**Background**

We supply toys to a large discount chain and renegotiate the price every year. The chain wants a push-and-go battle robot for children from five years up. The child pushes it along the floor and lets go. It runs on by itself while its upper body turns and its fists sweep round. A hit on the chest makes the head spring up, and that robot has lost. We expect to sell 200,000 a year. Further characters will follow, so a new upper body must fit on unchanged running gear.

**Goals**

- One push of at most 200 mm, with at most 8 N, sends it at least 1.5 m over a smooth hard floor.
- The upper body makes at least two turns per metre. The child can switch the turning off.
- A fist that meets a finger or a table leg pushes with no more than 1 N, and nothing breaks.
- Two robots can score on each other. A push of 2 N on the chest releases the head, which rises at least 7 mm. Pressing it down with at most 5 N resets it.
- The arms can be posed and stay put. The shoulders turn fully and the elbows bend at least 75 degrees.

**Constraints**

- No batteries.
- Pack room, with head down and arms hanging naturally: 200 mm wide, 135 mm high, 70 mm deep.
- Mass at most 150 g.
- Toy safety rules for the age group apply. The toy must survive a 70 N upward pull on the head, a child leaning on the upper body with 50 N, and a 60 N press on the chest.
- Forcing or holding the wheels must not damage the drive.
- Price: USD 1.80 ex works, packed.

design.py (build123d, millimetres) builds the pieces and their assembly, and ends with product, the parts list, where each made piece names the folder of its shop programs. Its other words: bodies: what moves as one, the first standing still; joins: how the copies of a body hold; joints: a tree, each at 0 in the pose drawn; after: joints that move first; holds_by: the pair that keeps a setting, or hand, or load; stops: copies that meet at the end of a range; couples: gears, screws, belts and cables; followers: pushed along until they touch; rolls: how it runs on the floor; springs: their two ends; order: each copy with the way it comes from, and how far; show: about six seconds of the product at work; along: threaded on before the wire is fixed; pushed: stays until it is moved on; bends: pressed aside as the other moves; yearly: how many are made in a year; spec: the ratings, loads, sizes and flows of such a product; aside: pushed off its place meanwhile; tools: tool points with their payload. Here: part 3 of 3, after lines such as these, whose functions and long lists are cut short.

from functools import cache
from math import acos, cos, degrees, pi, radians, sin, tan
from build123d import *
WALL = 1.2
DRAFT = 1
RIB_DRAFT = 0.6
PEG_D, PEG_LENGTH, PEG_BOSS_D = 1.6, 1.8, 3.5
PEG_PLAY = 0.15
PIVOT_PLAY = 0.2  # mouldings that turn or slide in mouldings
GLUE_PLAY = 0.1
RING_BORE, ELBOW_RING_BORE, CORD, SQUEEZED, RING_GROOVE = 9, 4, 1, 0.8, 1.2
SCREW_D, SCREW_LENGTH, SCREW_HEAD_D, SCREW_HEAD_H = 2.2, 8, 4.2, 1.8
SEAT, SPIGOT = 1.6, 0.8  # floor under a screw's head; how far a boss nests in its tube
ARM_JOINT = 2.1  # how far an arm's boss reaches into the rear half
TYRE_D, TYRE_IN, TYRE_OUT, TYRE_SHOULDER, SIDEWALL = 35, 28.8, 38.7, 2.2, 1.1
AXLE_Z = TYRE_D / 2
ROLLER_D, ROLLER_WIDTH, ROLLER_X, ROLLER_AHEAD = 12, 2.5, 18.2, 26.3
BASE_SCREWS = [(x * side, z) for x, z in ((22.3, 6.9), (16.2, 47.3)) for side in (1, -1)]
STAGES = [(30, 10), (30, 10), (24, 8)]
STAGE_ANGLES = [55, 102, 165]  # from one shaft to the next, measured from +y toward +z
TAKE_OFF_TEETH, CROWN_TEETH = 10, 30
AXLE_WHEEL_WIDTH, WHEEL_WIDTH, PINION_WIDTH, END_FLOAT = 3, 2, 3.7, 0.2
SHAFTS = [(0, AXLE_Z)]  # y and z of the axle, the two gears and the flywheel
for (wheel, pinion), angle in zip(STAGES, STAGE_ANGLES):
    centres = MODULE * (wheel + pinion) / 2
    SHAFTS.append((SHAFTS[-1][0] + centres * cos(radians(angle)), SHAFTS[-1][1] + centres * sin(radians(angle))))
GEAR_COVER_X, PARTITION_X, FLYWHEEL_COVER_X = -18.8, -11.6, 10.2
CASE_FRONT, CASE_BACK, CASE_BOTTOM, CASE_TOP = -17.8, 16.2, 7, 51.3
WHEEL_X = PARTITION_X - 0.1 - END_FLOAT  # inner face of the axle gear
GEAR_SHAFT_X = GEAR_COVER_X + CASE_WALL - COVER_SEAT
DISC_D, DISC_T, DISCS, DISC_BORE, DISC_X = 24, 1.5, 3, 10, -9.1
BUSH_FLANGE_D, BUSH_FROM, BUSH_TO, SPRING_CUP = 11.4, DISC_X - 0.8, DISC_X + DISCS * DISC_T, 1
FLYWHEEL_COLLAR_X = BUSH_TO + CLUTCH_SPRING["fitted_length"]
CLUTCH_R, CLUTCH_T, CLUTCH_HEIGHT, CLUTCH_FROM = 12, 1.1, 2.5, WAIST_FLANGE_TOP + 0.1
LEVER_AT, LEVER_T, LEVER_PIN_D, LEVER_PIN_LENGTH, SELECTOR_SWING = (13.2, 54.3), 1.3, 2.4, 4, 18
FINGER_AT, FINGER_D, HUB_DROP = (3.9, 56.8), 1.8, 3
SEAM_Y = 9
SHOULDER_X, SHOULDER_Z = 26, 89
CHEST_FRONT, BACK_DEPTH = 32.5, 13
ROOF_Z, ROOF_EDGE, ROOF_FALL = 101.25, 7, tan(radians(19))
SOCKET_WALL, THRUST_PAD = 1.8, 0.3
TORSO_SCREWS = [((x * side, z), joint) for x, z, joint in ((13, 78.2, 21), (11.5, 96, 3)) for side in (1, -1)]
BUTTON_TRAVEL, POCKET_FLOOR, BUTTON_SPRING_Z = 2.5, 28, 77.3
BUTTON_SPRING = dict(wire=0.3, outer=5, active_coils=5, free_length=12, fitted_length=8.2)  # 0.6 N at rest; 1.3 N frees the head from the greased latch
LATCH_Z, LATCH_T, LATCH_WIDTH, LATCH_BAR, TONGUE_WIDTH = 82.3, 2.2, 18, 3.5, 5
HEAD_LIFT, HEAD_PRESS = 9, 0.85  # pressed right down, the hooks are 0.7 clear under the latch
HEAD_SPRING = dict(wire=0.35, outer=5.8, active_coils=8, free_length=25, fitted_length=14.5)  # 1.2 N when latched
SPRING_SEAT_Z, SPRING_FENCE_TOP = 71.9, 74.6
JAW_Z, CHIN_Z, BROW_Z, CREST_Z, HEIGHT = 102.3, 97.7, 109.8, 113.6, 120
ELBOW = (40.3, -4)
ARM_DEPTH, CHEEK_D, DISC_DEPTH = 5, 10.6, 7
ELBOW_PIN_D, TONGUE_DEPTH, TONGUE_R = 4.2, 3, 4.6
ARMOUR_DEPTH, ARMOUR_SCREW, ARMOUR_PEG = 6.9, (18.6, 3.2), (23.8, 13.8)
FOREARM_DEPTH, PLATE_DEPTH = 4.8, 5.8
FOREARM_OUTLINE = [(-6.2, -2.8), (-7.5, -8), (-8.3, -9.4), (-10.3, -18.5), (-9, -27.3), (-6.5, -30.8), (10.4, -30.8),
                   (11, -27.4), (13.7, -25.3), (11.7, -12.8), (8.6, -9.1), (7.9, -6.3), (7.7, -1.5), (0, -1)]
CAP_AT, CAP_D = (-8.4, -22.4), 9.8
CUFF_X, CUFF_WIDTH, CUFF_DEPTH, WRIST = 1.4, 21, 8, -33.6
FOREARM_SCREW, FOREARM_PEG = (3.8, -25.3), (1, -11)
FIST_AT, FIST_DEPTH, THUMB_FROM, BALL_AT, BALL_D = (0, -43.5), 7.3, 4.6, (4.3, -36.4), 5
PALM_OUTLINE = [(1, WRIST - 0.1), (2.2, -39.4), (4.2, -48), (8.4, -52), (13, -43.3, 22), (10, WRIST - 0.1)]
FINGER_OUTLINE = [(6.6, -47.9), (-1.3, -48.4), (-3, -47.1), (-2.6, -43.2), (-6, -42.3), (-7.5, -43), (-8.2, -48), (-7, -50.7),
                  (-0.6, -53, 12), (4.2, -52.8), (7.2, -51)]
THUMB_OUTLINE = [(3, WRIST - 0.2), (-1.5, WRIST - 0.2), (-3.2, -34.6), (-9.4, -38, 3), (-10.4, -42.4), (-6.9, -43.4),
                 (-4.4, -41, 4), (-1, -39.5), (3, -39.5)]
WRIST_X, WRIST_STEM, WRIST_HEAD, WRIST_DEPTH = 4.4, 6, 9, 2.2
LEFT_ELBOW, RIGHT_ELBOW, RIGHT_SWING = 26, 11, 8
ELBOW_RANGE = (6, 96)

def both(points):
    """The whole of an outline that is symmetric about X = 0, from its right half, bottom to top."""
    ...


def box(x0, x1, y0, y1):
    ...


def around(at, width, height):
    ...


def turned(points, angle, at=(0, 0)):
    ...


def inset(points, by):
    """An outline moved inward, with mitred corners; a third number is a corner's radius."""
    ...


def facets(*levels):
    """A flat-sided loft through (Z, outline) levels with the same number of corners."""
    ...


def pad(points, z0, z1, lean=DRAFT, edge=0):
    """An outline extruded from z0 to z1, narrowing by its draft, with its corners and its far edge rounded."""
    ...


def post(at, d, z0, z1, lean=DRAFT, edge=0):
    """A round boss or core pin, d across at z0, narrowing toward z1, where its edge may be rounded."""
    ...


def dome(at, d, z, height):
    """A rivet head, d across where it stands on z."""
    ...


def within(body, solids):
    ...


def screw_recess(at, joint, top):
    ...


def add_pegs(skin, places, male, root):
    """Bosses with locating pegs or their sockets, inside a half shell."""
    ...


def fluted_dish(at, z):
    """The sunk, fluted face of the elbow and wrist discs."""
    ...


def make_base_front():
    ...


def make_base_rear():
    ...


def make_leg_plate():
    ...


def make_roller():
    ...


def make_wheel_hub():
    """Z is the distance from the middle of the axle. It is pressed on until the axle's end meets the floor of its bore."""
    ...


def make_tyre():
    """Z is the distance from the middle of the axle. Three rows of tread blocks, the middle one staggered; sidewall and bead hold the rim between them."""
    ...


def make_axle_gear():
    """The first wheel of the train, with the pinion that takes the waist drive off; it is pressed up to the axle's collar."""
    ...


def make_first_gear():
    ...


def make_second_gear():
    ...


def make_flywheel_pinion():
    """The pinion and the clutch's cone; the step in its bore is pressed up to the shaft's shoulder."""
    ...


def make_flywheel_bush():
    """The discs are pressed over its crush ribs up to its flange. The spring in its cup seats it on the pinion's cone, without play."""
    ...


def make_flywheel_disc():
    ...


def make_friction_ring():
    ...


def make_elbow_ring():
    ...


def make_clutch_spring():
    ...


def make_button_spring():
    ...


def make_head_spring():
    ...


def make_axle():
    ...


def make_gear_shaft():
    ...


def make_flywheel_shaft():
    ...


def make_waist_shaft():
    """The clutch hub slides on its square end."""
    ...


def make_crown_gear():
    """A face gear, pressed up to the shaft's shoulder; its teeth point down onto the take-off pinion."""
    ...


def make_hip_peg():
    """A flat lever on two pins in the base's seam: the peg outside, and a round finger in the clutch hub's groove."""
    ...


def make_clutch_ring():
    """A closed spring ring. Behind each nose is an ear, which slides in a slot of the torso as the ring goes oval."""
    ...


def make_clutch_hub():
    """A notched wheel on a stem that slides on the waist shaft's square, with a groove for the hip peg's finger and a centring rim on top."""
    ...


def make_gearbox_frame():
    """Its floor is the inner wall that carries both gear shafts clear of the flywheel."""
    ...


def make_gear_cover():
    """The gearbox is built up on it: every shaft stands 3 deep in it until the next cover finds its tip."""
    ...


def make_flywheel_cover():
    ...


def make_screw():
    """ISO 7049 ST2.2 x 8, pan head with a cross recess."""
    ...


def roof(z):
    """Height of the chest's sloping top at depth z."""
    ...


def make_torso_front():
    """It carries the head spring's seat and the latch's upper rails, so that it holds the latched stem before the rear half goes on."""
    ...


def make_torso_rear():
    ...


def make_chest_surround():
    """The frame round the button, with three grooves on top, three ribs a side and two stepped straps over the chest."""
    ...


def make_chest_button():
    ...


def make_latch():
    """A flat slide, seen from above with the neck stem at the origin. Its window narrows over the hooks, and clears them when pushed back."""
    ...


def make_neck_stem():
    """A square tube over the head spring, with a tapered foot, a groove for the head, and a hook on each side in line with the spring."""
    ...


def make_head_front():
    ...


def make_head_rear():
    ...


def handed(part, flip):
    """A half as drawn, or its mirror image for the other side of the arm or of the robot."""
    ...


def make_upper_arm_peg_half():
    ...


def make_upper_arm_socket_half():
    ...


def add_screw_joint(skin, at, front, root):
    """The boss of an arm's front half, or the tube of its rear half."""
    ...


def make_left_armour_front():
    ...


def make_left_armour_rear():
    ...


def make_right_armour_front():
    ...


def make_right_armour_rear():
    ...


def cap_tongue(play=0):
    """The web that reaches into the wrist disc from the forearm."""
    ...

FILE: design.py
@cache
def forearm_skin(front):
    low, top = FOREARM_DEPTH, PLATE_DEPTH
    with BuildPart() as skin:
        add(pad(FOREARM_OUTLINE, 0, low, edge=0.5))
        # outer plate with a rhombus, a sunk panel and rivets
        add(facets((low - 1, [(-0.2, -5.2), (4.7, -4.2), (5.1, -6.1), (7.7, -6.3), (8.4, -9.2), (11.5, -12.9), (13.5, -25.2), (10.8, -27.3),
                              (10.2, -30.6), (-0.2, -30.6)]),
                   (top, [(0.3, -5.7), (4.3, -4.8), (4.7, -6.6), (7.3, -6.8), (8, -9.4), (11, -13.1), (13, -25), (10.4, -27), (9.8, -30.4),
                          (0.3, -30.4)])))
        add([pad([(1.2, -6.2), (4.4, -8.8), (4.8, -16.2), (1.6, -13.2)], top + 0.1, top - 0.4, 25),
             pad([(6.2, -11.2), (10, -13.9), (11.8, -23.6), (7.2, -25.9)], top + 0.1, top - 0.4, 25)], mode=Mode.SUBTRACT)
        add(pad([(2.1, -8.4), (3.7, -9.7), (3.9, -14), (2.3, -12.6)], top - 0.5, top, 20))
        add([dome(at, 2.6, top - 0.4, 0.8) for at in ((8.3, -15.6), (9.2, -21.8))])
        add([dome(at, 1.1, top, 0.35) for at in ((1.9, -19.6), (5, -18.9), (5.1, -21.6), (1.9, -22.4), (5, -24.3))])
        # inner side: three ribs, a riveted block, a row of three small rivets, and a rim round the wrist disc
        add([pad(turned(box(0, 6, -0.55, 0.55), -20, (-6.1 - 0.35 * k, -4.9 - 1.6 * k)), low - 0.3, low + 0.4, 15) for k in range(3)])
        add(pad([(-7.4, -10), (-9, -16.9), (-5.1, -15.4), (-2.7, -17.4), (-2.2, -12.2)], low - 0.3, low + 0.6, 25))
        add([dome((-7.1, -13.4), 1.5, low + 0.6, 0.45), *[dome((-1.2, y), 1.2, low, 0.45) for y in (-12.8, -14.4, -16)]])
        add(pad([(-5.4, -16.2), (-5.4, -18), (-2.7, -20.7), (-3, -30.4), (-0.9, -30.4), (-0.7, -20.4)], low - 0.3, low + 0.7, 20))
        # knuckle at the elbow, outer bump, and the oval cuff
        add(post((0, 0), CHEEK_D + 0.4, TONGUE_DEPTH, top + 1, -DRAFT), mode=Mode.SUBTRACT)
        add([post((0, 0), 2 * TONGUE_R, 0, TONGUE_DEPTH, 0), pad([(0, -3), (7.8, -3), (7.6, 0, 5), (5.2, 3.6, 3), (2, 4.1)], 0, TONGUE_DEPTH)])
        add(pad([(11, -24.5), (16, -24.5, 2.4), (16, -18.7, 2.4), (11, -18.7)], 0, 2.6, edge=1))
        with BuildSketch(Plane.XZ.offset(-WRIST), mode=Mode.PRIVATE) as oval:
            with Locations((CUFF_X, 0)):
                RectangleRounded(CUFF_WIDTH, 2 * CUFF_DEPTH, 6.5)
        cuff = extrude(oval.sketch, 3.8, dir=(0, 1, 0), mode=Mode.PRIVATE).solid()
        cuff = cuff.chamfer(1.5, None, cuff.edges().group_by(Axis.Y)[-1])
        add(cuff & pad(box(-20, 20, WRIST, WRIST + 3.7), 0, CUFF_DEPTH + 1))
        add(post(CAP_AT, CAP_D + GLUE_PLAY, 0, top + 1, -RIB_DRAFT), mode=Mode.SUBTRACT)
        add(pad(cap_tongue(), 0, 1))
        if front:
            add(dome((2.4, -26.2), 2.4, top, 0.5))
        else:
            add(screw_recess(FOREARM_SCREW, ARM_JOINT, top + 2), mode=Mode.SUBTRACT)
    return skin.part.solid()


def forearm_half(front):
    skin, floor = forearm_skin(front), WRIST + WALL
    room = [(-5.7, -4.6), (-8.7, -16.4), (-4.4, -17.5), (-2.3, -20.6), (-2.3, -24.4), (-4.8, -27.6), (-5.2, floor), (9.2, floor), (9.8, -26.8),
            (12.4, -24.8), (10.6, -13.3), (7.5, -9.6), (6.6, -5), (3, -6.3), (-2.5, -6.4)]
    with BuildPart() as half:
        add(skin)
        add([pad(room, 0, FOREARM_DEPTH - WALL),
             pad([(0.9, -29.6), (9, -29.6), (9.5, -26.6), (11.8, -24.5), (10.1, -13.6), (6.8, -9.6), (0.9, -7.2)], 3, PLATE_DEPTH - 1.5, 10),
             facets(*[(z, around((CUFF_X, floor + 0.65), width, 1.3 - z / 25)) for z, width in ((0, 18.4), (3.4, 17.6), (CUFF_DEPTH - 1.4, 12))]),
             post((0, 0), ELBOW_PIN_D + PIVOT_PLAY, 0, TONGUE_DEPTH, 0), post(CAP_AT, PEG_D + PEG_PLAY, 0, 1, 0),
             pad(around((WRIST_X, WRIST), WRIST_STEM + 0.1, 4), 0, WRIST_DEPTH + 0.05, 0)], mode=Mode.SUBTRACT)
        if front:
            add(post((0, 0), ELBOW_PIN_D + 2 * SQUEEZED, 0, RING_GROOVE, 0), mode=Mode.SUBTRACT)  # seat of the elbow ring
        add_screw_joint(skin, FOREARM_SCREW, front, FOREARM_DEPTH)
        add_pegs(skin, [FOREARM_PEG], front, FOREARM_DEPTH)
    return half.part


def make_left_forearm_front():
    return forearm_half(True)


def make_left_forearm_rear():
    return handed(forearm_half(False), True)


def make_right_forearm_front():
    return handed(forearm_half(True), True)


def make_right_forearm_rear():
    return forearm_half(False)


@cache
def disc_cap_skin():
    with BuildPart() as skin:
        add(post((0, 0), CAP_D, 0, DISC_DEPTH, RIB_DRAFT))
        fillet(skin.edges().sort_by(Axis.Z)[-1], 0.6)
        add(fluted_dish((0, 0), DISC_DEPTH), mode=Mode.SUBTRACT)
    return skin.part.solid()


def make_disc_cap():
    with BuildPart() as cap:
        add(disc_cap_skin())
        add([post((0, 0), CAP_D - 2 * WALL, 0, DISC_DEPTH - 2.4), pad(box(0, CAP_D, -2.3, 2.3), 0, 1.1, 0)], mode=Mode.SUBTRACT)
        add([post((0, 0), 3, 1, DISC_DEPTH - 2, -DRAFT), post((0, 0), PEG_D, 1, 0.1, 0)])
    return cap.part


@cache
def fist_skin(front):
    """A palm that swells toward the seam, two curled fingers and the headed wrist stem; the front half has the thumb and its ball."""
    floor, top = WRIST + WALL + 0.1, FIST_DEPTH + 0.6
    with BuildPart() as skin:
        add(pad(PALM_OUTLINE, 0, FIST_DEPTH + 0.3))
        fillet([e for e in skin.edges().group_by(Axis.Z)[-1] if e.center().X > 8], 3)
        add(facets((0, [(2.4, -39.7), (1.2, -42), (2.5, -49.3), (6, -49.3), (4, -42)]),
                   (FIST_DEPTH - 0.5, [(2.6, -39.9), (3.1, -42), (4.8, -49.1), (5.4, -49.1), (3.6, -42)])))
        add([pad(FINGER_OUTLINE, 0, FIST_DEPTH / 2, edge=0.4), pad(inset(FINGER_OUTLINE, 0.45), FIST_DEPTH / 2 - 0.5, FIST_DEPTH, edge=0.5)])
        add([post(at, 1.1, 0, FIST_DEPTH + 1, -5) for at in ((-0.8, -52.9), (-7.9, -49.6))], mode=Mode.SUBTRACT)
        stem = both([(WRIST_STEM / 2, WRIST - 1), (WRIST_STEM / 2, floor), (WRIST_HEAD / 2, floor), (WRIST_HEAD / 2, floor + 1.5)])
        add(pad([(WRIST_X + x, y) for x, y in stem], 0, WRIST_DEPTH, 0))
        if front:
            add(pad(THUMB_OUTLINE, THUMB_FROM, top, 8))
            # palm and fingertip stand square under the thumb
            add(within(pad(THUMB_OUTLINE, THUMB_FROM, 0, 0),
                       [pad(inset(points, -0.1), THUMB_FROM, 0, 0) for points in (PALM_OUTLINE, FINGER_OUTLINE)]))
            add(post((-9.9, -39.2), 1, THUMB_FROM - 0.1, top, -5), mode=Mode.SUBTRACT)
            add([post(BALL_AT, BALL_D, FIST_DEPTH - 1, top, 0), Solid.make_sphere(BALL_D / 2, Plane((*BALL_AT, top)), angle1=0)])
    return skin.part.solid()


def fist_half(front):
    with BuildPart() as half:
        add(fist_skin(front))
        add([facets((0, [(2.4, -34.9), (3.4, -39.2), (3.8, -47.4), (8, -50), (9.9, -45), (9.9, -41), (9, -34.9)]),
                    (4.4, [(2.5, -35), (3.5, -39.2), (5.1, -47.3), (7.9, -49.7), (9.8, -45), (9.8, -41), (8.9, -35)]),
                    (6.3, [(2.6, -35.1), (3.6, -39.2), (5.5, -47.2), (7, -48.4), (8.4, -44.6), (8.4, -41), (7.6, -35.1)])),
             pad([(4.2, -49.5), (-1.8, -49.9), (-4.5, -47.7), (-4.3, -44.4), (-6, -44.1), (-6.6, -47.9), (-5.8, -49.6), (-0.8, -51.2), (4.2, -51.3)],
                 0, FIST_DEPTH - WALL)], mode=Mode.SUBTRACT)
        add_pegs(fist_skin(front), [(7.2, -42)], front, FIST_DEPTH - 0.5)
    return half.part


def make_left_fist_front():
    return fist_half(True)


def make_left_fist_rear():
    return handed(fist_half(False), True)


def make_right_fist_front():
    return handed(fist_half(True), True)


def make_right_fist_rear():
    return fist_half(False)


# ---------------------------------------------------------------- places

FRONT = Rot(90, 0, 0)
REAR = Rot(0, 0, 180) * FRONT
TO_LEFT = Location(Plane((0, 0, 0), x_dir=(0, 1, 0), z_dir=(1, 0, 0)))
TO_RIGHT = Rot(0, 0, 180) * TO_LEFT
SEAM = Pos(0, SEAM_Y, 0)
LEFT_ARM = Pos(SHOULDER_X, SEAM_Y, SHOULDER_Z)
RIGHT_ARM = Pos(-SHOULDER_X, SEAM_Y, SHOULDER_Z) * Rot(RIGHT_SWING, 0, 0)
LEFT_FOREARM = LEFT_ARM * Pos(ELBOW[0], 0, ELBOW[1]) * Rot(0, -LEFT_ELBOW, 0)
RIGHT_FOREARM = RIGHT_ARM * Pos(-ELBOW[0], 0, ELBOW[1]) * Rot(0, RIGHT_ELBOW, 0)
BUTTON_SPRING_Y = SEAM_Y - POCKET_FLOOR

# Each gear is turned so that a gap meets the tooth of the one that drives it.
PHASES = [0]
for (wheel, pinion), angle in zip(STAGES, STAGE_ANGLES):
    PHASES.append(angle + 180 + 180 / pinion - (PHASES[-1] - angle) * wheel / pinion)


def on_shaft(number, x=0):
    return Pos(x, *SHAFTS[number]) * TO_LEFT * Rot(0, 0, PHASES[number])


def cap_places(forearm, side):
    """Both caps of a wrist disc, each with its notch toward the forearm."""
    x, y = CAP_AT
    return [forearm * face * Pos(way * x, y) * Rot(0, 0, 90 - 90 * way) for face, way in ((FRONT, side), (REAR, -side))]


def xyz(place, point=(0, 0, 0)):
    return [round(v, 4) for v in (place * Pos(point)).position]


def way(place, direction):
    return xyz(Rot(place.orientation), direction)


if __name__ == "__main__":
    screw, roller, hub, tyre, cap = make_screw(), make_roller(), make_wheel_hub(), make_tyre(), make_disc_cap()
    disc, gear_shaft, peg_half, socket_half = make_flywheel_disc(), make_gear_shaft(), make_upper_arm_peg_half(), make_upper_arm_socket_half()
    friction_ring, elbow_ring, ring_in = make_friction_ring(), make_elbow_ring(), -SOCKET_WALL - SQUEEZED / 2
    wheels = [Pos(0, 0, AXLE_Z) * side for side in (TO_LEFT, TO_RIGHT)]
    assembly = Compound(children=[
        FRONT * make_base_front(),  # Base front-1
        REAR * make_base_rear(),  # Base rear-1
        FRONT * make_leg_plate(),  # Leg plate-1
        *[Pos(x, -ROLLER_AHEAD, ROLLER_D / 2) * TO_LEFT * roller for x in (ROLLER_X, -ROLLER_X)],  # Roller
        *[place * hub for place in wheels],  # Wheel hub
        *[place * tyre for place in wheels],  # Tyre
        TO_RIGHT * make_gearbox_frame(),  # Gearbox frame-1
        Pos(PARTITION_X, 0, 0) * TO_RIGHT * make_gear_cover(),  # Gear cover-1
        TO_LEFT * make_flywheel_cover(),  # Flywheel cover-1
        on_shaft(0) * make_axle(),  # Axle-1
        on_shaft(0) * make_axle_gear(),  # Axle gear-1
        *[on_shaft(k, GEAR_SHAFT_X) * gear_shaft for k in (1, 2)],  # Gear shaft
        on_shaft(1, WHEEL_X + END_FLOAT - PINION_WIDTH - WHEEL_WIDTH) * make_first_gear(),  # First gear-1
        on_shaft(2, WHEEL_X) * Rot(180, 0, 0) * make_second_gear(),  # Second gear-1
        on_shaft(3) * make_flywheel_shaft(),  # Flywheel shaft-1
        on_shaft(3) * make_flywheel_pinion(),  # Flywheel pinion-1
        on_shaft(3) * make_flywheel_bush(),  # Flywheel bush-1
        *[on_shaft(3, DISC_X + k * DISC_T) * disc for k in range(DISCS)],  # Flywheel disc
        on_shaft(3, BUSH_TO) * make_clutch_spring(),  # Clutch spring-1
        Location() * make_waist_shaft(),  # Waist shaft-1
        Location() * make_crown_gear(),  # Crown gear-1
        FRONT * make_hip_peg(),  # Hip peg-1
        Location() * make_clutch_ring(),  # Clutch ring-1
        Location() * make_clutch_hub(),  # Clutch hub-1
        SEAM * FRONT * make_torso_front(),  # Torso front-1
        SEAM * REAR * make_torso_rear(),  # Torso rear-1
        SEAM * FRONT * make_chest_surround(),  # Chest surround-1
        SEAM * FRONT * make_chest_button(),  # Chest button-1
        Pos(0, BUTTON_SPRING_Y, BUTTON_SPRING_Z) * FRONT * make_button_spring(),  # Button spring-1
        Pos(0, SEAM_Y, LATCH_Z) * make_latch(),  # Latch-1
        SEAM * REAR * make_neck_stem(),  # Neck stem-1

        Pos(0, SEAM_Y, SPRING_SEAT_Z) * make_head_spring(),  # Head spring-1
        SEAM * FRONT * make_head_front(),  # Head front-1
        SEAM * REAR * make_head_rear(),  # Head rear-1
        *[place * peg_half for place in (LEFT_ARM * FRONT, RIGHT_ARM * REAR)],  # Upper arm peg half
        *[place * socket_half for place in (LEFT_ARM * REAR, RIGHT_ARM * FRONT)],  # Upper arm socket half
        LEFT_ARM * FRONT * make_left_armour_front(),  # Left armour front-1
        LEFT_ARM * REAR * make_left_armour_rear(),  # Left armour rear-1
        RIGHT_ARM * FRONT * make_right_armour_front(),  # Right armour front-1
        RIGHT_ARM * REAR * make_right_armour_rear(),  # Right armour rear-1
        LEFT_FOREARM * FRONT * make_left_forearm_front(),  # Left forearm front-1
        LEFT_FOREARM * REAR * make_left_forearm_rear(),  # Left forearm rear-1
        RIGHT_FOREARM * FRONT * make_right_forearm_front(),  # Right forearm front-1
        RIGHT_FOREARM * REAR * make_right_forearm_rear(),  # Right forearm rear-1
        LEFT_FOREARM * FRONT * make_left_fist_front(),  # Left fist front-1
        LEFT_FOREARM * REAR * make_left_fist_rear(),  # Left fist rear-1
        RIGHT_FOREARM * FRONT * make_right_fist_front(),  # Right fist front-1
        RIGHT_FOREARM * REAR * make_right_fist_rear(),  # Right fist rear-1
        *[place * cap for place in cap_places(LEFT_FOREARM, 1) + cap_places(RIGHT_FOREARM, -1)],  # Disc cap
        *[place * Pos(0, 0, ring_in) * friction_ring for place in (LEFT_ARM * TO_LEFT, RIGHT_ARM * TO_RIGHT)],  # Friction ring
        *[forearm * FRONT * Pos(0, 0, RING_GROOVE / 2) * elbow_ring for forearm in (LEFT_FOREARM, RIGHT_FOREARM)],  # Elbow ring
        *[REAR * Pos(*at, SPIGOT + SEAT) * screw for at in BASE_SCREWS],  # Screw
        *[SEAM * REAR * Pos(*at, SEAT - joint) * screw for at, joint in TORSO_SCREWS],  # Screw
        *[arm * REAR * Pos(-side * ARMOUR_SCREW[0], ARMOUR_SCREW[1], ARM_JOINT + SEAT) * screw for arm, side in ((LEFT_ARM, 1), (RIGHT_ARM, -1))],  # Screw
        *[arm * REAR * Pos(-side * FOREARM_SCREW[0], FOREARM_SCREW[1], ARM_JOINT + SEAT) * screw for arm, side in ((LEFT_FOREARM, 1), (RIGHT_FOREARM, -1))],  # Screw
    ])


# ---------------------------------------------------------------- product

WHITE, BLUE, BLACK, GREY, NATURAL = "#f1f0e8 plastic", "#1b8de0 plastic", "#292c2e plastic", "#76777e plastic", "#f4f1e4 plastic"
ACETAL = "acetal (POM)"
X, Y, Z = [1, 0, 0], [0, 1, 0], [0, 0, 1]
BACK_X, BACK_Y, DOWN = [-1, 0, 0], [0, -1, 0], [0, 0, -1]
SIDES = [("left", LEFT_ARM, LEFT_FOREARM, LEFT_ELBOW, 1), ("right", RIGHT_ARM, RIGHT_FOREARM, RIGHT_ELBOW, 2)]


def made(material, finish, *names, **more):
    return {name: {"folder": name.lower().replace(" ", "_"), "material": material, "finish": finish, **more} for name in names}


def halves(side, what):
    return [f"{side.title()} {what} {half}-1" for half in ("front", "rear")]


def upper_arm(number):
    """Front and rear half of an upper arm; the right one is the left one turned round."""
    return [f"Upper arm peg half-{number}", f"Upper arm socket half-{number}"][::1 if number == 1 else -1]


def caps(number):
    return [f"Disc cap-{2 * number - 1}", f"Disc cap-{2 * number}"]


def screws(first, last):
    return [f"Screw-{k}" for k in range(first, last + 1)]


def put(copies, way_in=None, travel=None):
    step = {"put": copies if isinstance(copies, list) else [copies]}
    return {**step, "from": way_in, "travel": travel} if way_in else step


def hinge(name, on, moves, at, axis, **more):
    return {"name": name, "type": "hinge", "on": on, "moves": moves, "at": at, "axis": axis, **more}


def arm_steps(side, arm, number):
    back, front, inward = way(arm, Y), way(arm, BACK_Y), BACK_X if number == 1 else X
    fist, forearm, armour, link, cap = halves(side, "fist"), halves(side, "forearm"), halves(side, "armour"), upper_arm(number), caps(number)
    return [{"group": f"{side} fist", "steps": [put(fist[0]), put(fist[1], back, 10)]},
            {"group": f"{side} forearm",
             "steps": [put(forearm[0]), put(f"Elbow ring-{number}", back, 8), put(f"@{side} fist", back, 20), put(forearm[1], back, 15),
                       put(f"Screw-{10 + number}", back, 15), put(cap[0], front, 12), put(cap[1], back, 12)]},
            {"group": f"{side} arm",
             "steps": [put(link[0]), put(f"@{side} forearm", back, 20), put(link[1], back, 15), put(armour[0], front, 15), put(armour[1], back, 15),
                       put(f"Screw-{8 + number}", back, 15), put(f"Friction ring-{number}", inward, 6)]}]


DISC_COPIES = [f"Flywheel disc-{k + 1}" for k in range(DISCS)]
# The child's push is the only supply: there are no drives, cells, cables or boards.
product = {
    "name": "Push-and-go battle robot",
    "yearly": 200000,
    "pieces": {
        **made("ABS", BLACK, "Base front", "Base rear", "Gearbox frame", "Gear cover", "Flywheel cover"),
        **made("ABS", "#a9aaad paint", "Leg plate"),
        **made("ABS", WHITE, "Wheel hub"),
        **made("ABS", WHITE, "Torso front", "Torso rear", "Head front", "Head rear",
               *[f"{side} {what} {half}" for side in ("Left", "Right") for what in ("armour", "forearm") for half in ("front", "rear")]),
        **made("ABS", BLUE, "Chest surround", "Upper arm peg half", "Upper arm socket half", "Disc cap",
               *[f"{side} fist {half}" for side in ("Left", "Right") for half in ("front", "rear")]),
        **made("ABS", GREY, "Chest button", "Latch"),
        **made("TPE", "black rubber", "Tyre"),
        **made(ACETAL, BLACK, "Roller"),
        **made(ACETAL, BLACK, "Hip peg", flexible=True),
        **made(ACETAL, NATURAL, "Axle gear", "First gear", "Second gear", "Flywheel pinion", "Crown gear", "Neck stem"),
        **made(ACETAL, NATURAL, "Clutch ring", flexible=True),
        **made("PA6", NATURAL, "Clutch hub", "Flywheel bush"),
        **made("steel C45", "nickel", "Axle", "Waist shaft", "Flywheel shaft"),
        **made("cold-heading steel C10C", "nickel", "Gear shaft"),
        **made("steel DC01", "zinc steel", "Flywheel disc"),
        **made("spring steel", "steel", "Clutch spring", "Button spring", "Head spring"),
        "Screw": {"bought": f"TAPPING {SCREW_D}x{SCREW_LENGTH}"},
        "Friction ring": {"bought": f"ORING {RING_BORE}x{CORD}"},
        "Elbow ring": {"bought": f"ORING {ELBOW_RING_BORE}x{CORD}"},
    },
    "bodies": {
        "base": ["Base front-1"],
        "axle": ["Axle-1", "Axle gear-1", "Wheel hub-1", "Wheel hub-2", "Tyre-1", "Tyre-2"],
        "left roller": ["Roller-1"],
        "right roller": ["Roller-2"],
        "first gear": ["First gear-1"],
        "second gear": ["Second gear-1"],
        "flywheel spindle": ["Flywheel shaft-1", "Flywheel pinion-1", "Clutch spring-1"],
        "flywheel": ["Flywheel bush-1", *DISC_COPIES],
        "selector": ["Hip peg-1"],
        "waist shaft": ["Waist shaft-1", "Crown gear-1"],
        "clutch hub": ["Clutch hub-1"],
        "torso": ["Torso front-1", "Torso rear-1", "Chest surround-1", "Clutch ring-1", "Button spring-1", "Head spring-1", *screws(5, 8)],
        "button": ["Chest button-1", "Latch-1"],
        "head": ["Neck stem-1", "Head front-1", "Head rear-1"],
        **{f"{side} upper arm": [*upper_arm(n), *halves(side, "armour"), f"Friction ring-{n}", f"Screw-{8 + n}"] for side, *_, n in SIDES},
        **{f"{side} forearm": [*halves(side, "forearm"), *halves(side, "fist"), *caps(n), f"Elbow ring-{n}", f"Screw-{10 + n}"]
           for side, *_, n in SIDES},
    },
    "joins": [
        ["Leg plate-1", "Base front-1", "glue"], ["Chest surround-1", "Torso front-1", "glue"], ["Head front-1", "Head rear-1", "glue"],
        ["Axle gear-1", "Axle-1", "press"], ["Flywheel pinion-1", "Flywheel shaft-1", "press"], ["Crown gear-1", "Waist shaft-1", "press"],
        ["Latch-1", "Chest button-1", "glue"],
        ["Gear cover-1", "Gearbox frame-1", "glue"], ["Flywheel cover-1", "Gearbox frame-1", "glue"],
        *[[disc, "Flywheel bush-1", "press"] for disc in DISC_COPIES],
        *[[f"Wheel hub-{n}", other, "press"] for n in (1, 2) for other in ("Axle-1", f"Tyre-{n}")],
        *[[*copies, "glue"] for side, *_, n in SIDES for copies in (upper_arm(n), halves(side, "fist"), *zip(caps(n), halves(side, "forearm")))],
    ],
    "joints": [
        hinge("axle", "base", "axle", [0, *SHAFTS[0]], X),
        hinge("left roller", "base", "left roller", [ROLLER_X, -ROLLER_AHEAD, ROLLER_D / 2], X),
        hinge("right roller", "base", "right roller", [-ROLLER_X, -ROLLER_AHEAD, ROLLER_D / 2], X),
        hinge("first gear", "base", "first gear", [WHEEL_X, *SHAFTS[1]], X),
        hinge("second gear", "base", "second gear", [WHEEL_X, *SHAFTS[2]], X),
        hinge("flywheel", "base", "flywheel spindle", [DISC_X, *SHAFTS[3]], X),
        hinge("flywheel clutch", "flywheel spindle", "flywheel", [DISC_X, *SHAFTS[3]], X, holds_by=["Flywheel bush-1", "Flywheel pinion-1"]),
        hinge("selector", "base", "selector", xyz(FRONT, LEVER_AT), BACK_Y, range=[0, SELECTOR_SWING], holds_by=["Hip peg-1", "Base front-1"]),
        hinge("waist", "base", "waist shaft", [0, 0, CASE_TOP], Z),
        {"name": "clutch hub", "type": "slide", "on": "waist shaft", "moves": "clutch hub", "at": [0, 0, FINGER_AT[1]], "axis": Z,
         "range": [-HUB_DROP, 0]},
        # With the hip peg up the hub lies below the ring's noses, and the torso stands still while the shaft turns
        hinge("waist clutch", "waist shaft", "torso", [0, 0, CLUTCH_FROM], Z, holds_by=["Clutch hub-1", "Clutch ring-1"]),
        {"name": "button", "type": "slide", "on": "torso", "moves": "button", "at": [0, SEAM_Y - CHEST_FRONT, LATCH_Z], "axis": Y,
         "range": [0, BUTTON_TRAVEL]},
        # Only the release needs the button: going down, the hooks' ramps push the latch aside by themselves
        {"name": "head", "type": "slide", "on": "torso", "moves": "head", "at": [0, SEAM_Y, ROOF_Z], "axis": Z, "range": [-HEAD_PRESS, HEAD_LIFT],
         "after": {"button": BUTTON_TRAVEL}, "holds_by": ["Neck stem-1", "Latch-1"]},
        *[hinge(f"{side} shoulder", "torso", f"{side} upper arm", xyz(arm), X, holds_by=[f"Friction ring-{n}", "Torso front-1"])
          for side, arm, *_, n in SIDES],
        *[hinge(f"{side} elbow", f"{side} upper arm", f"{side} forearm", xyz(forearm), way(arm, BACK_Y if n == 1 else Y),
                range=[end - pose for end in ELBOW_RANGE],
                holds_by=[f"Elbow ring-{n}", upper_arm(n)[0]]) for side, arm, forearm, pose, n in SIDES],
    ],
    "stops": [
        {"joint": "selector", "at": 0, "between": ["Hip peg-1", "Base front-1"]},
        {"joint": "selector", "at": SELECTOR_SWING, "between": ["Hip peg-1", "Base front-1"]},
        {"joint": "button", "at": 0, "between": ["Chest button-1", "Chest surround-1"]},
        {"joint": "button", "at": BUTTON_TRAVEL, "between": ["Chest button-1", "Torso front-1"]},
        {"joint": "head", "at": -HEAD_PRESS, "between": ["Head front-1", "Torso front-1"]},
        {"joint": "head", "at": HEAD_LIFT, "between": ["Neck stem-1", "Torso rear-1"]},
        *[{"joint": f"{side} elbow", "at": end - pose, "between": [halves(side, "forearm")[0], upper_arm(n)[0]]} for side, *_, pose, n in SIDES
          for end in ELBOW_RANGE],
    ],
    "couples": [
        {"follows": "first gear", "drive": "axle", "ratio": -STAGES[0][0] / STAGES[0][1], "between": ["First gear-1", "Axle gear-1"]},
        {"follows": "second gear", "drive": "first gear", "ratio": -STAGES[1][0] / STAGES[1][1], "between": ["Second gear-1", "First gear-1"]},
        {"follows": "flywheel", "drive": "second gear", "ratio": -STAGES[2][0] / STAGES[2][1], "between": ["Flywheel pinion-1", "Second gear-1"]},
        {"follows": "waist", "drive": "axle", "ratio": TAKE_OFF_TEETH / CROWN_TEETH, "between": ["Crown gear-1", "Axle gear-1"]},
    ],
    "followers": [{"joint": "clutch hub", "between": ["Clutch hub-1", "Hip peg-1"], "pushed": True}],
    "bends": [["Clutch ring-1", "Clutch hub-1"], ["Hip peg-1", "Base front-1"]],
    "springs": [
        {"copy": "Clutch spring-1", "from": ["flywheel", [BUSH_TO, *SHAFTS[3]]], "to": ["flywheel spindle", [FLYWHEEL_COLLAR_X, *SHAFTS[3]]]},
        {"copy": "Button spring-1", "from": ["torso", [0, BUTTON_SPRING_Y, BUTTON_SPRING_Z]],
         "to": ["button", [0, BUTTON_SPRING_Y - BUTTON_SPRING["fitted_length"], BUTTON_SPRING_Z]]},
        {"copy": "Head spring-1", "from": ["torso", [0, SEAM_Y, SPRING_SEAT_Z]],
         "to": ["head", [0, SEAM_Y, SPRING_SEAT_Z + HEAD_SPRING["fitted_length"]]]},
    ],
    "tools": [{"on": halves(side, "fist")[0], "at": xyz(forearm, (way_out * FIST_AT[0], 0, FIST_AT[1])), "payload_kg": 0}
              for (side, _, forearm, *_), way_out in zip(SIDES, (1, -1))],
    "rolls": {"along": BACK_Y, "wheels": [["axle", "Tyre-1"], ["left roller", "Roller-1"], ["right roller", "Roller-2"]]},
    "order": [
        {"group": "discs", "steps": [put("Flywheel bush-1"), *[put(copy, X, 9) for copy in DISC_COPIES]]},
        {"group": "flywheel", "steps": [put("Flywheel shaft-1"), *[put(copy, BACK_X, 18) for copy in ("Clutch spring-1", "@discs", "Flywheel pinion-1")]]},
        {"group": "axle", "steps": [put("Axle-1"), put("Axle gear-1", BACK_X, 35)]},
        {"group": "waist shaft", "steps": [put("Waist shaft-1"), put("Crown gear-1", DOWN, 8)]},
        # The gearbox is stacked from one side, on the gear cover
        {"group": "gearbox", "steps": [put("Gear cover-1"), put(["Gear shaft-1", "Gear shaft-2"], X, 12), put("First gear-1", X, 10),
                                       put("Second gear-1", X, 10), put("@axle", X, 30), put("Gearbox frame-1", X, 55), put("@flywheel", X, 25),
                                       put("@waist shaft", X, 15), put("Flywheel cover-1", X, 45), put("Clutch hub-1", Z, 12)]},
        {"group": "legs", "steps": [put("Leg plate-1"), put(["Roller-1", "Roller-2"], Y, 18)]},
        *[{"group": f"wheel {n}", "steps": [put(f"Wheel hub-{n}"), put(f"Tyre-{n}", out, 15)]} for n, out in ((1, X), (2, BACK_X))],
        *[step for side, arm, *_, n in SIDES for step in arm_steps(side, arm, n)],
        {"group": "base", "steps": [put("Base front-1"), put("@gearbox", Y, 30), put("Hip peg-1", Y, 25), put("Base rear-1", Y, 30),
                                    put(screws(1, 4), Y, 40), put("@legs", BACK_Y, 12), put("@wheel 1", X, 15), put("@wheel 2", BACK_X, 15),
                                    put("Clutch ring-1", Z, 10)]},
        {"group": "neck", "steps": [put("Neck stem-1"), put("Head spring-1", DOWN, 28)]},
        put("Torso front-1"), put("Latch-1", Y, 42), put("Button spring-1", BACK_Y, 12), put("Chest button-1", BACK_Y, 12),
        put("Chest surround-1", BACK_Y, 30),
        # The chest now lies face down. The stem is pushed in along its guides, which squeezes its spring against the seat, until it latches
        {**put("@neck", Z, 45), "aside": {copy: [0, BUTTON_TRAVEL, 0] for copy in ("Latch-1", "Chest button-1")}},
        put("@base", Y, 50), put("@left arm", Y, 20), put("@right arm", Y, 20), put("Torso rear-1", Y, 40), put(screws(5, 8), Y, 40),
        put("Head front-1", BACK_Y, 12), put("Head rear-1", Y, 12),
    ],
    "show": [
        {"move": {"left shoulder": -90, "right shoulder": -90 - RIGHT_SWING, "left elbow": 45, "right elbow": 60}, "seconds": 1},
        {"move": {"roll": round(pi * TYRE_D * CROWN_TEETH / TAKE_OFF_TEETH)}, "seconds": 3, "steady": True},
        {"move": {"button": BUTTON_TRAVEL}, "seconds": 0.2},
        {"move": {"head": HEAD_LIFT}, "seconds": 0.2},
        {"move": {"left shoulder": -180, "right shoulder": -180 - RIGHT_SWING, "left elbow": 0, "right elbow": 15}, "seconds": 0.8},
        {"move": {"head": 0, "left shoulder": 0, "right shoulder": 0, "right elbow": 0}, "seconds": 0.8},
        {"move": {"button": 0}, "seconds": 0.2},
        {"move": {"selector": SELECTOR_SWING}, "seconds": 0.3},
        {"move": {"selector": 0}, "seconds": 0.3},
    ],
    # Loads as in the toy safety tests: a pull of 70 N, a child leaning on it with 50 N, and a hard press on the button.
    "spec": {"size": [180, None, HEIGHT], "grams": 110,
             "loads": [{"on": "Head front-1", "newtons": 70, "way": Z, "at": [0, SEAM_Y, BROW_Z]},
                       {"on": "Torso front-1", "newtons": 50, "way": DOWN, "at": [0, 0, roof(SEAM_Y)]}, {"joint": "button", "newtons": 60}]},
}
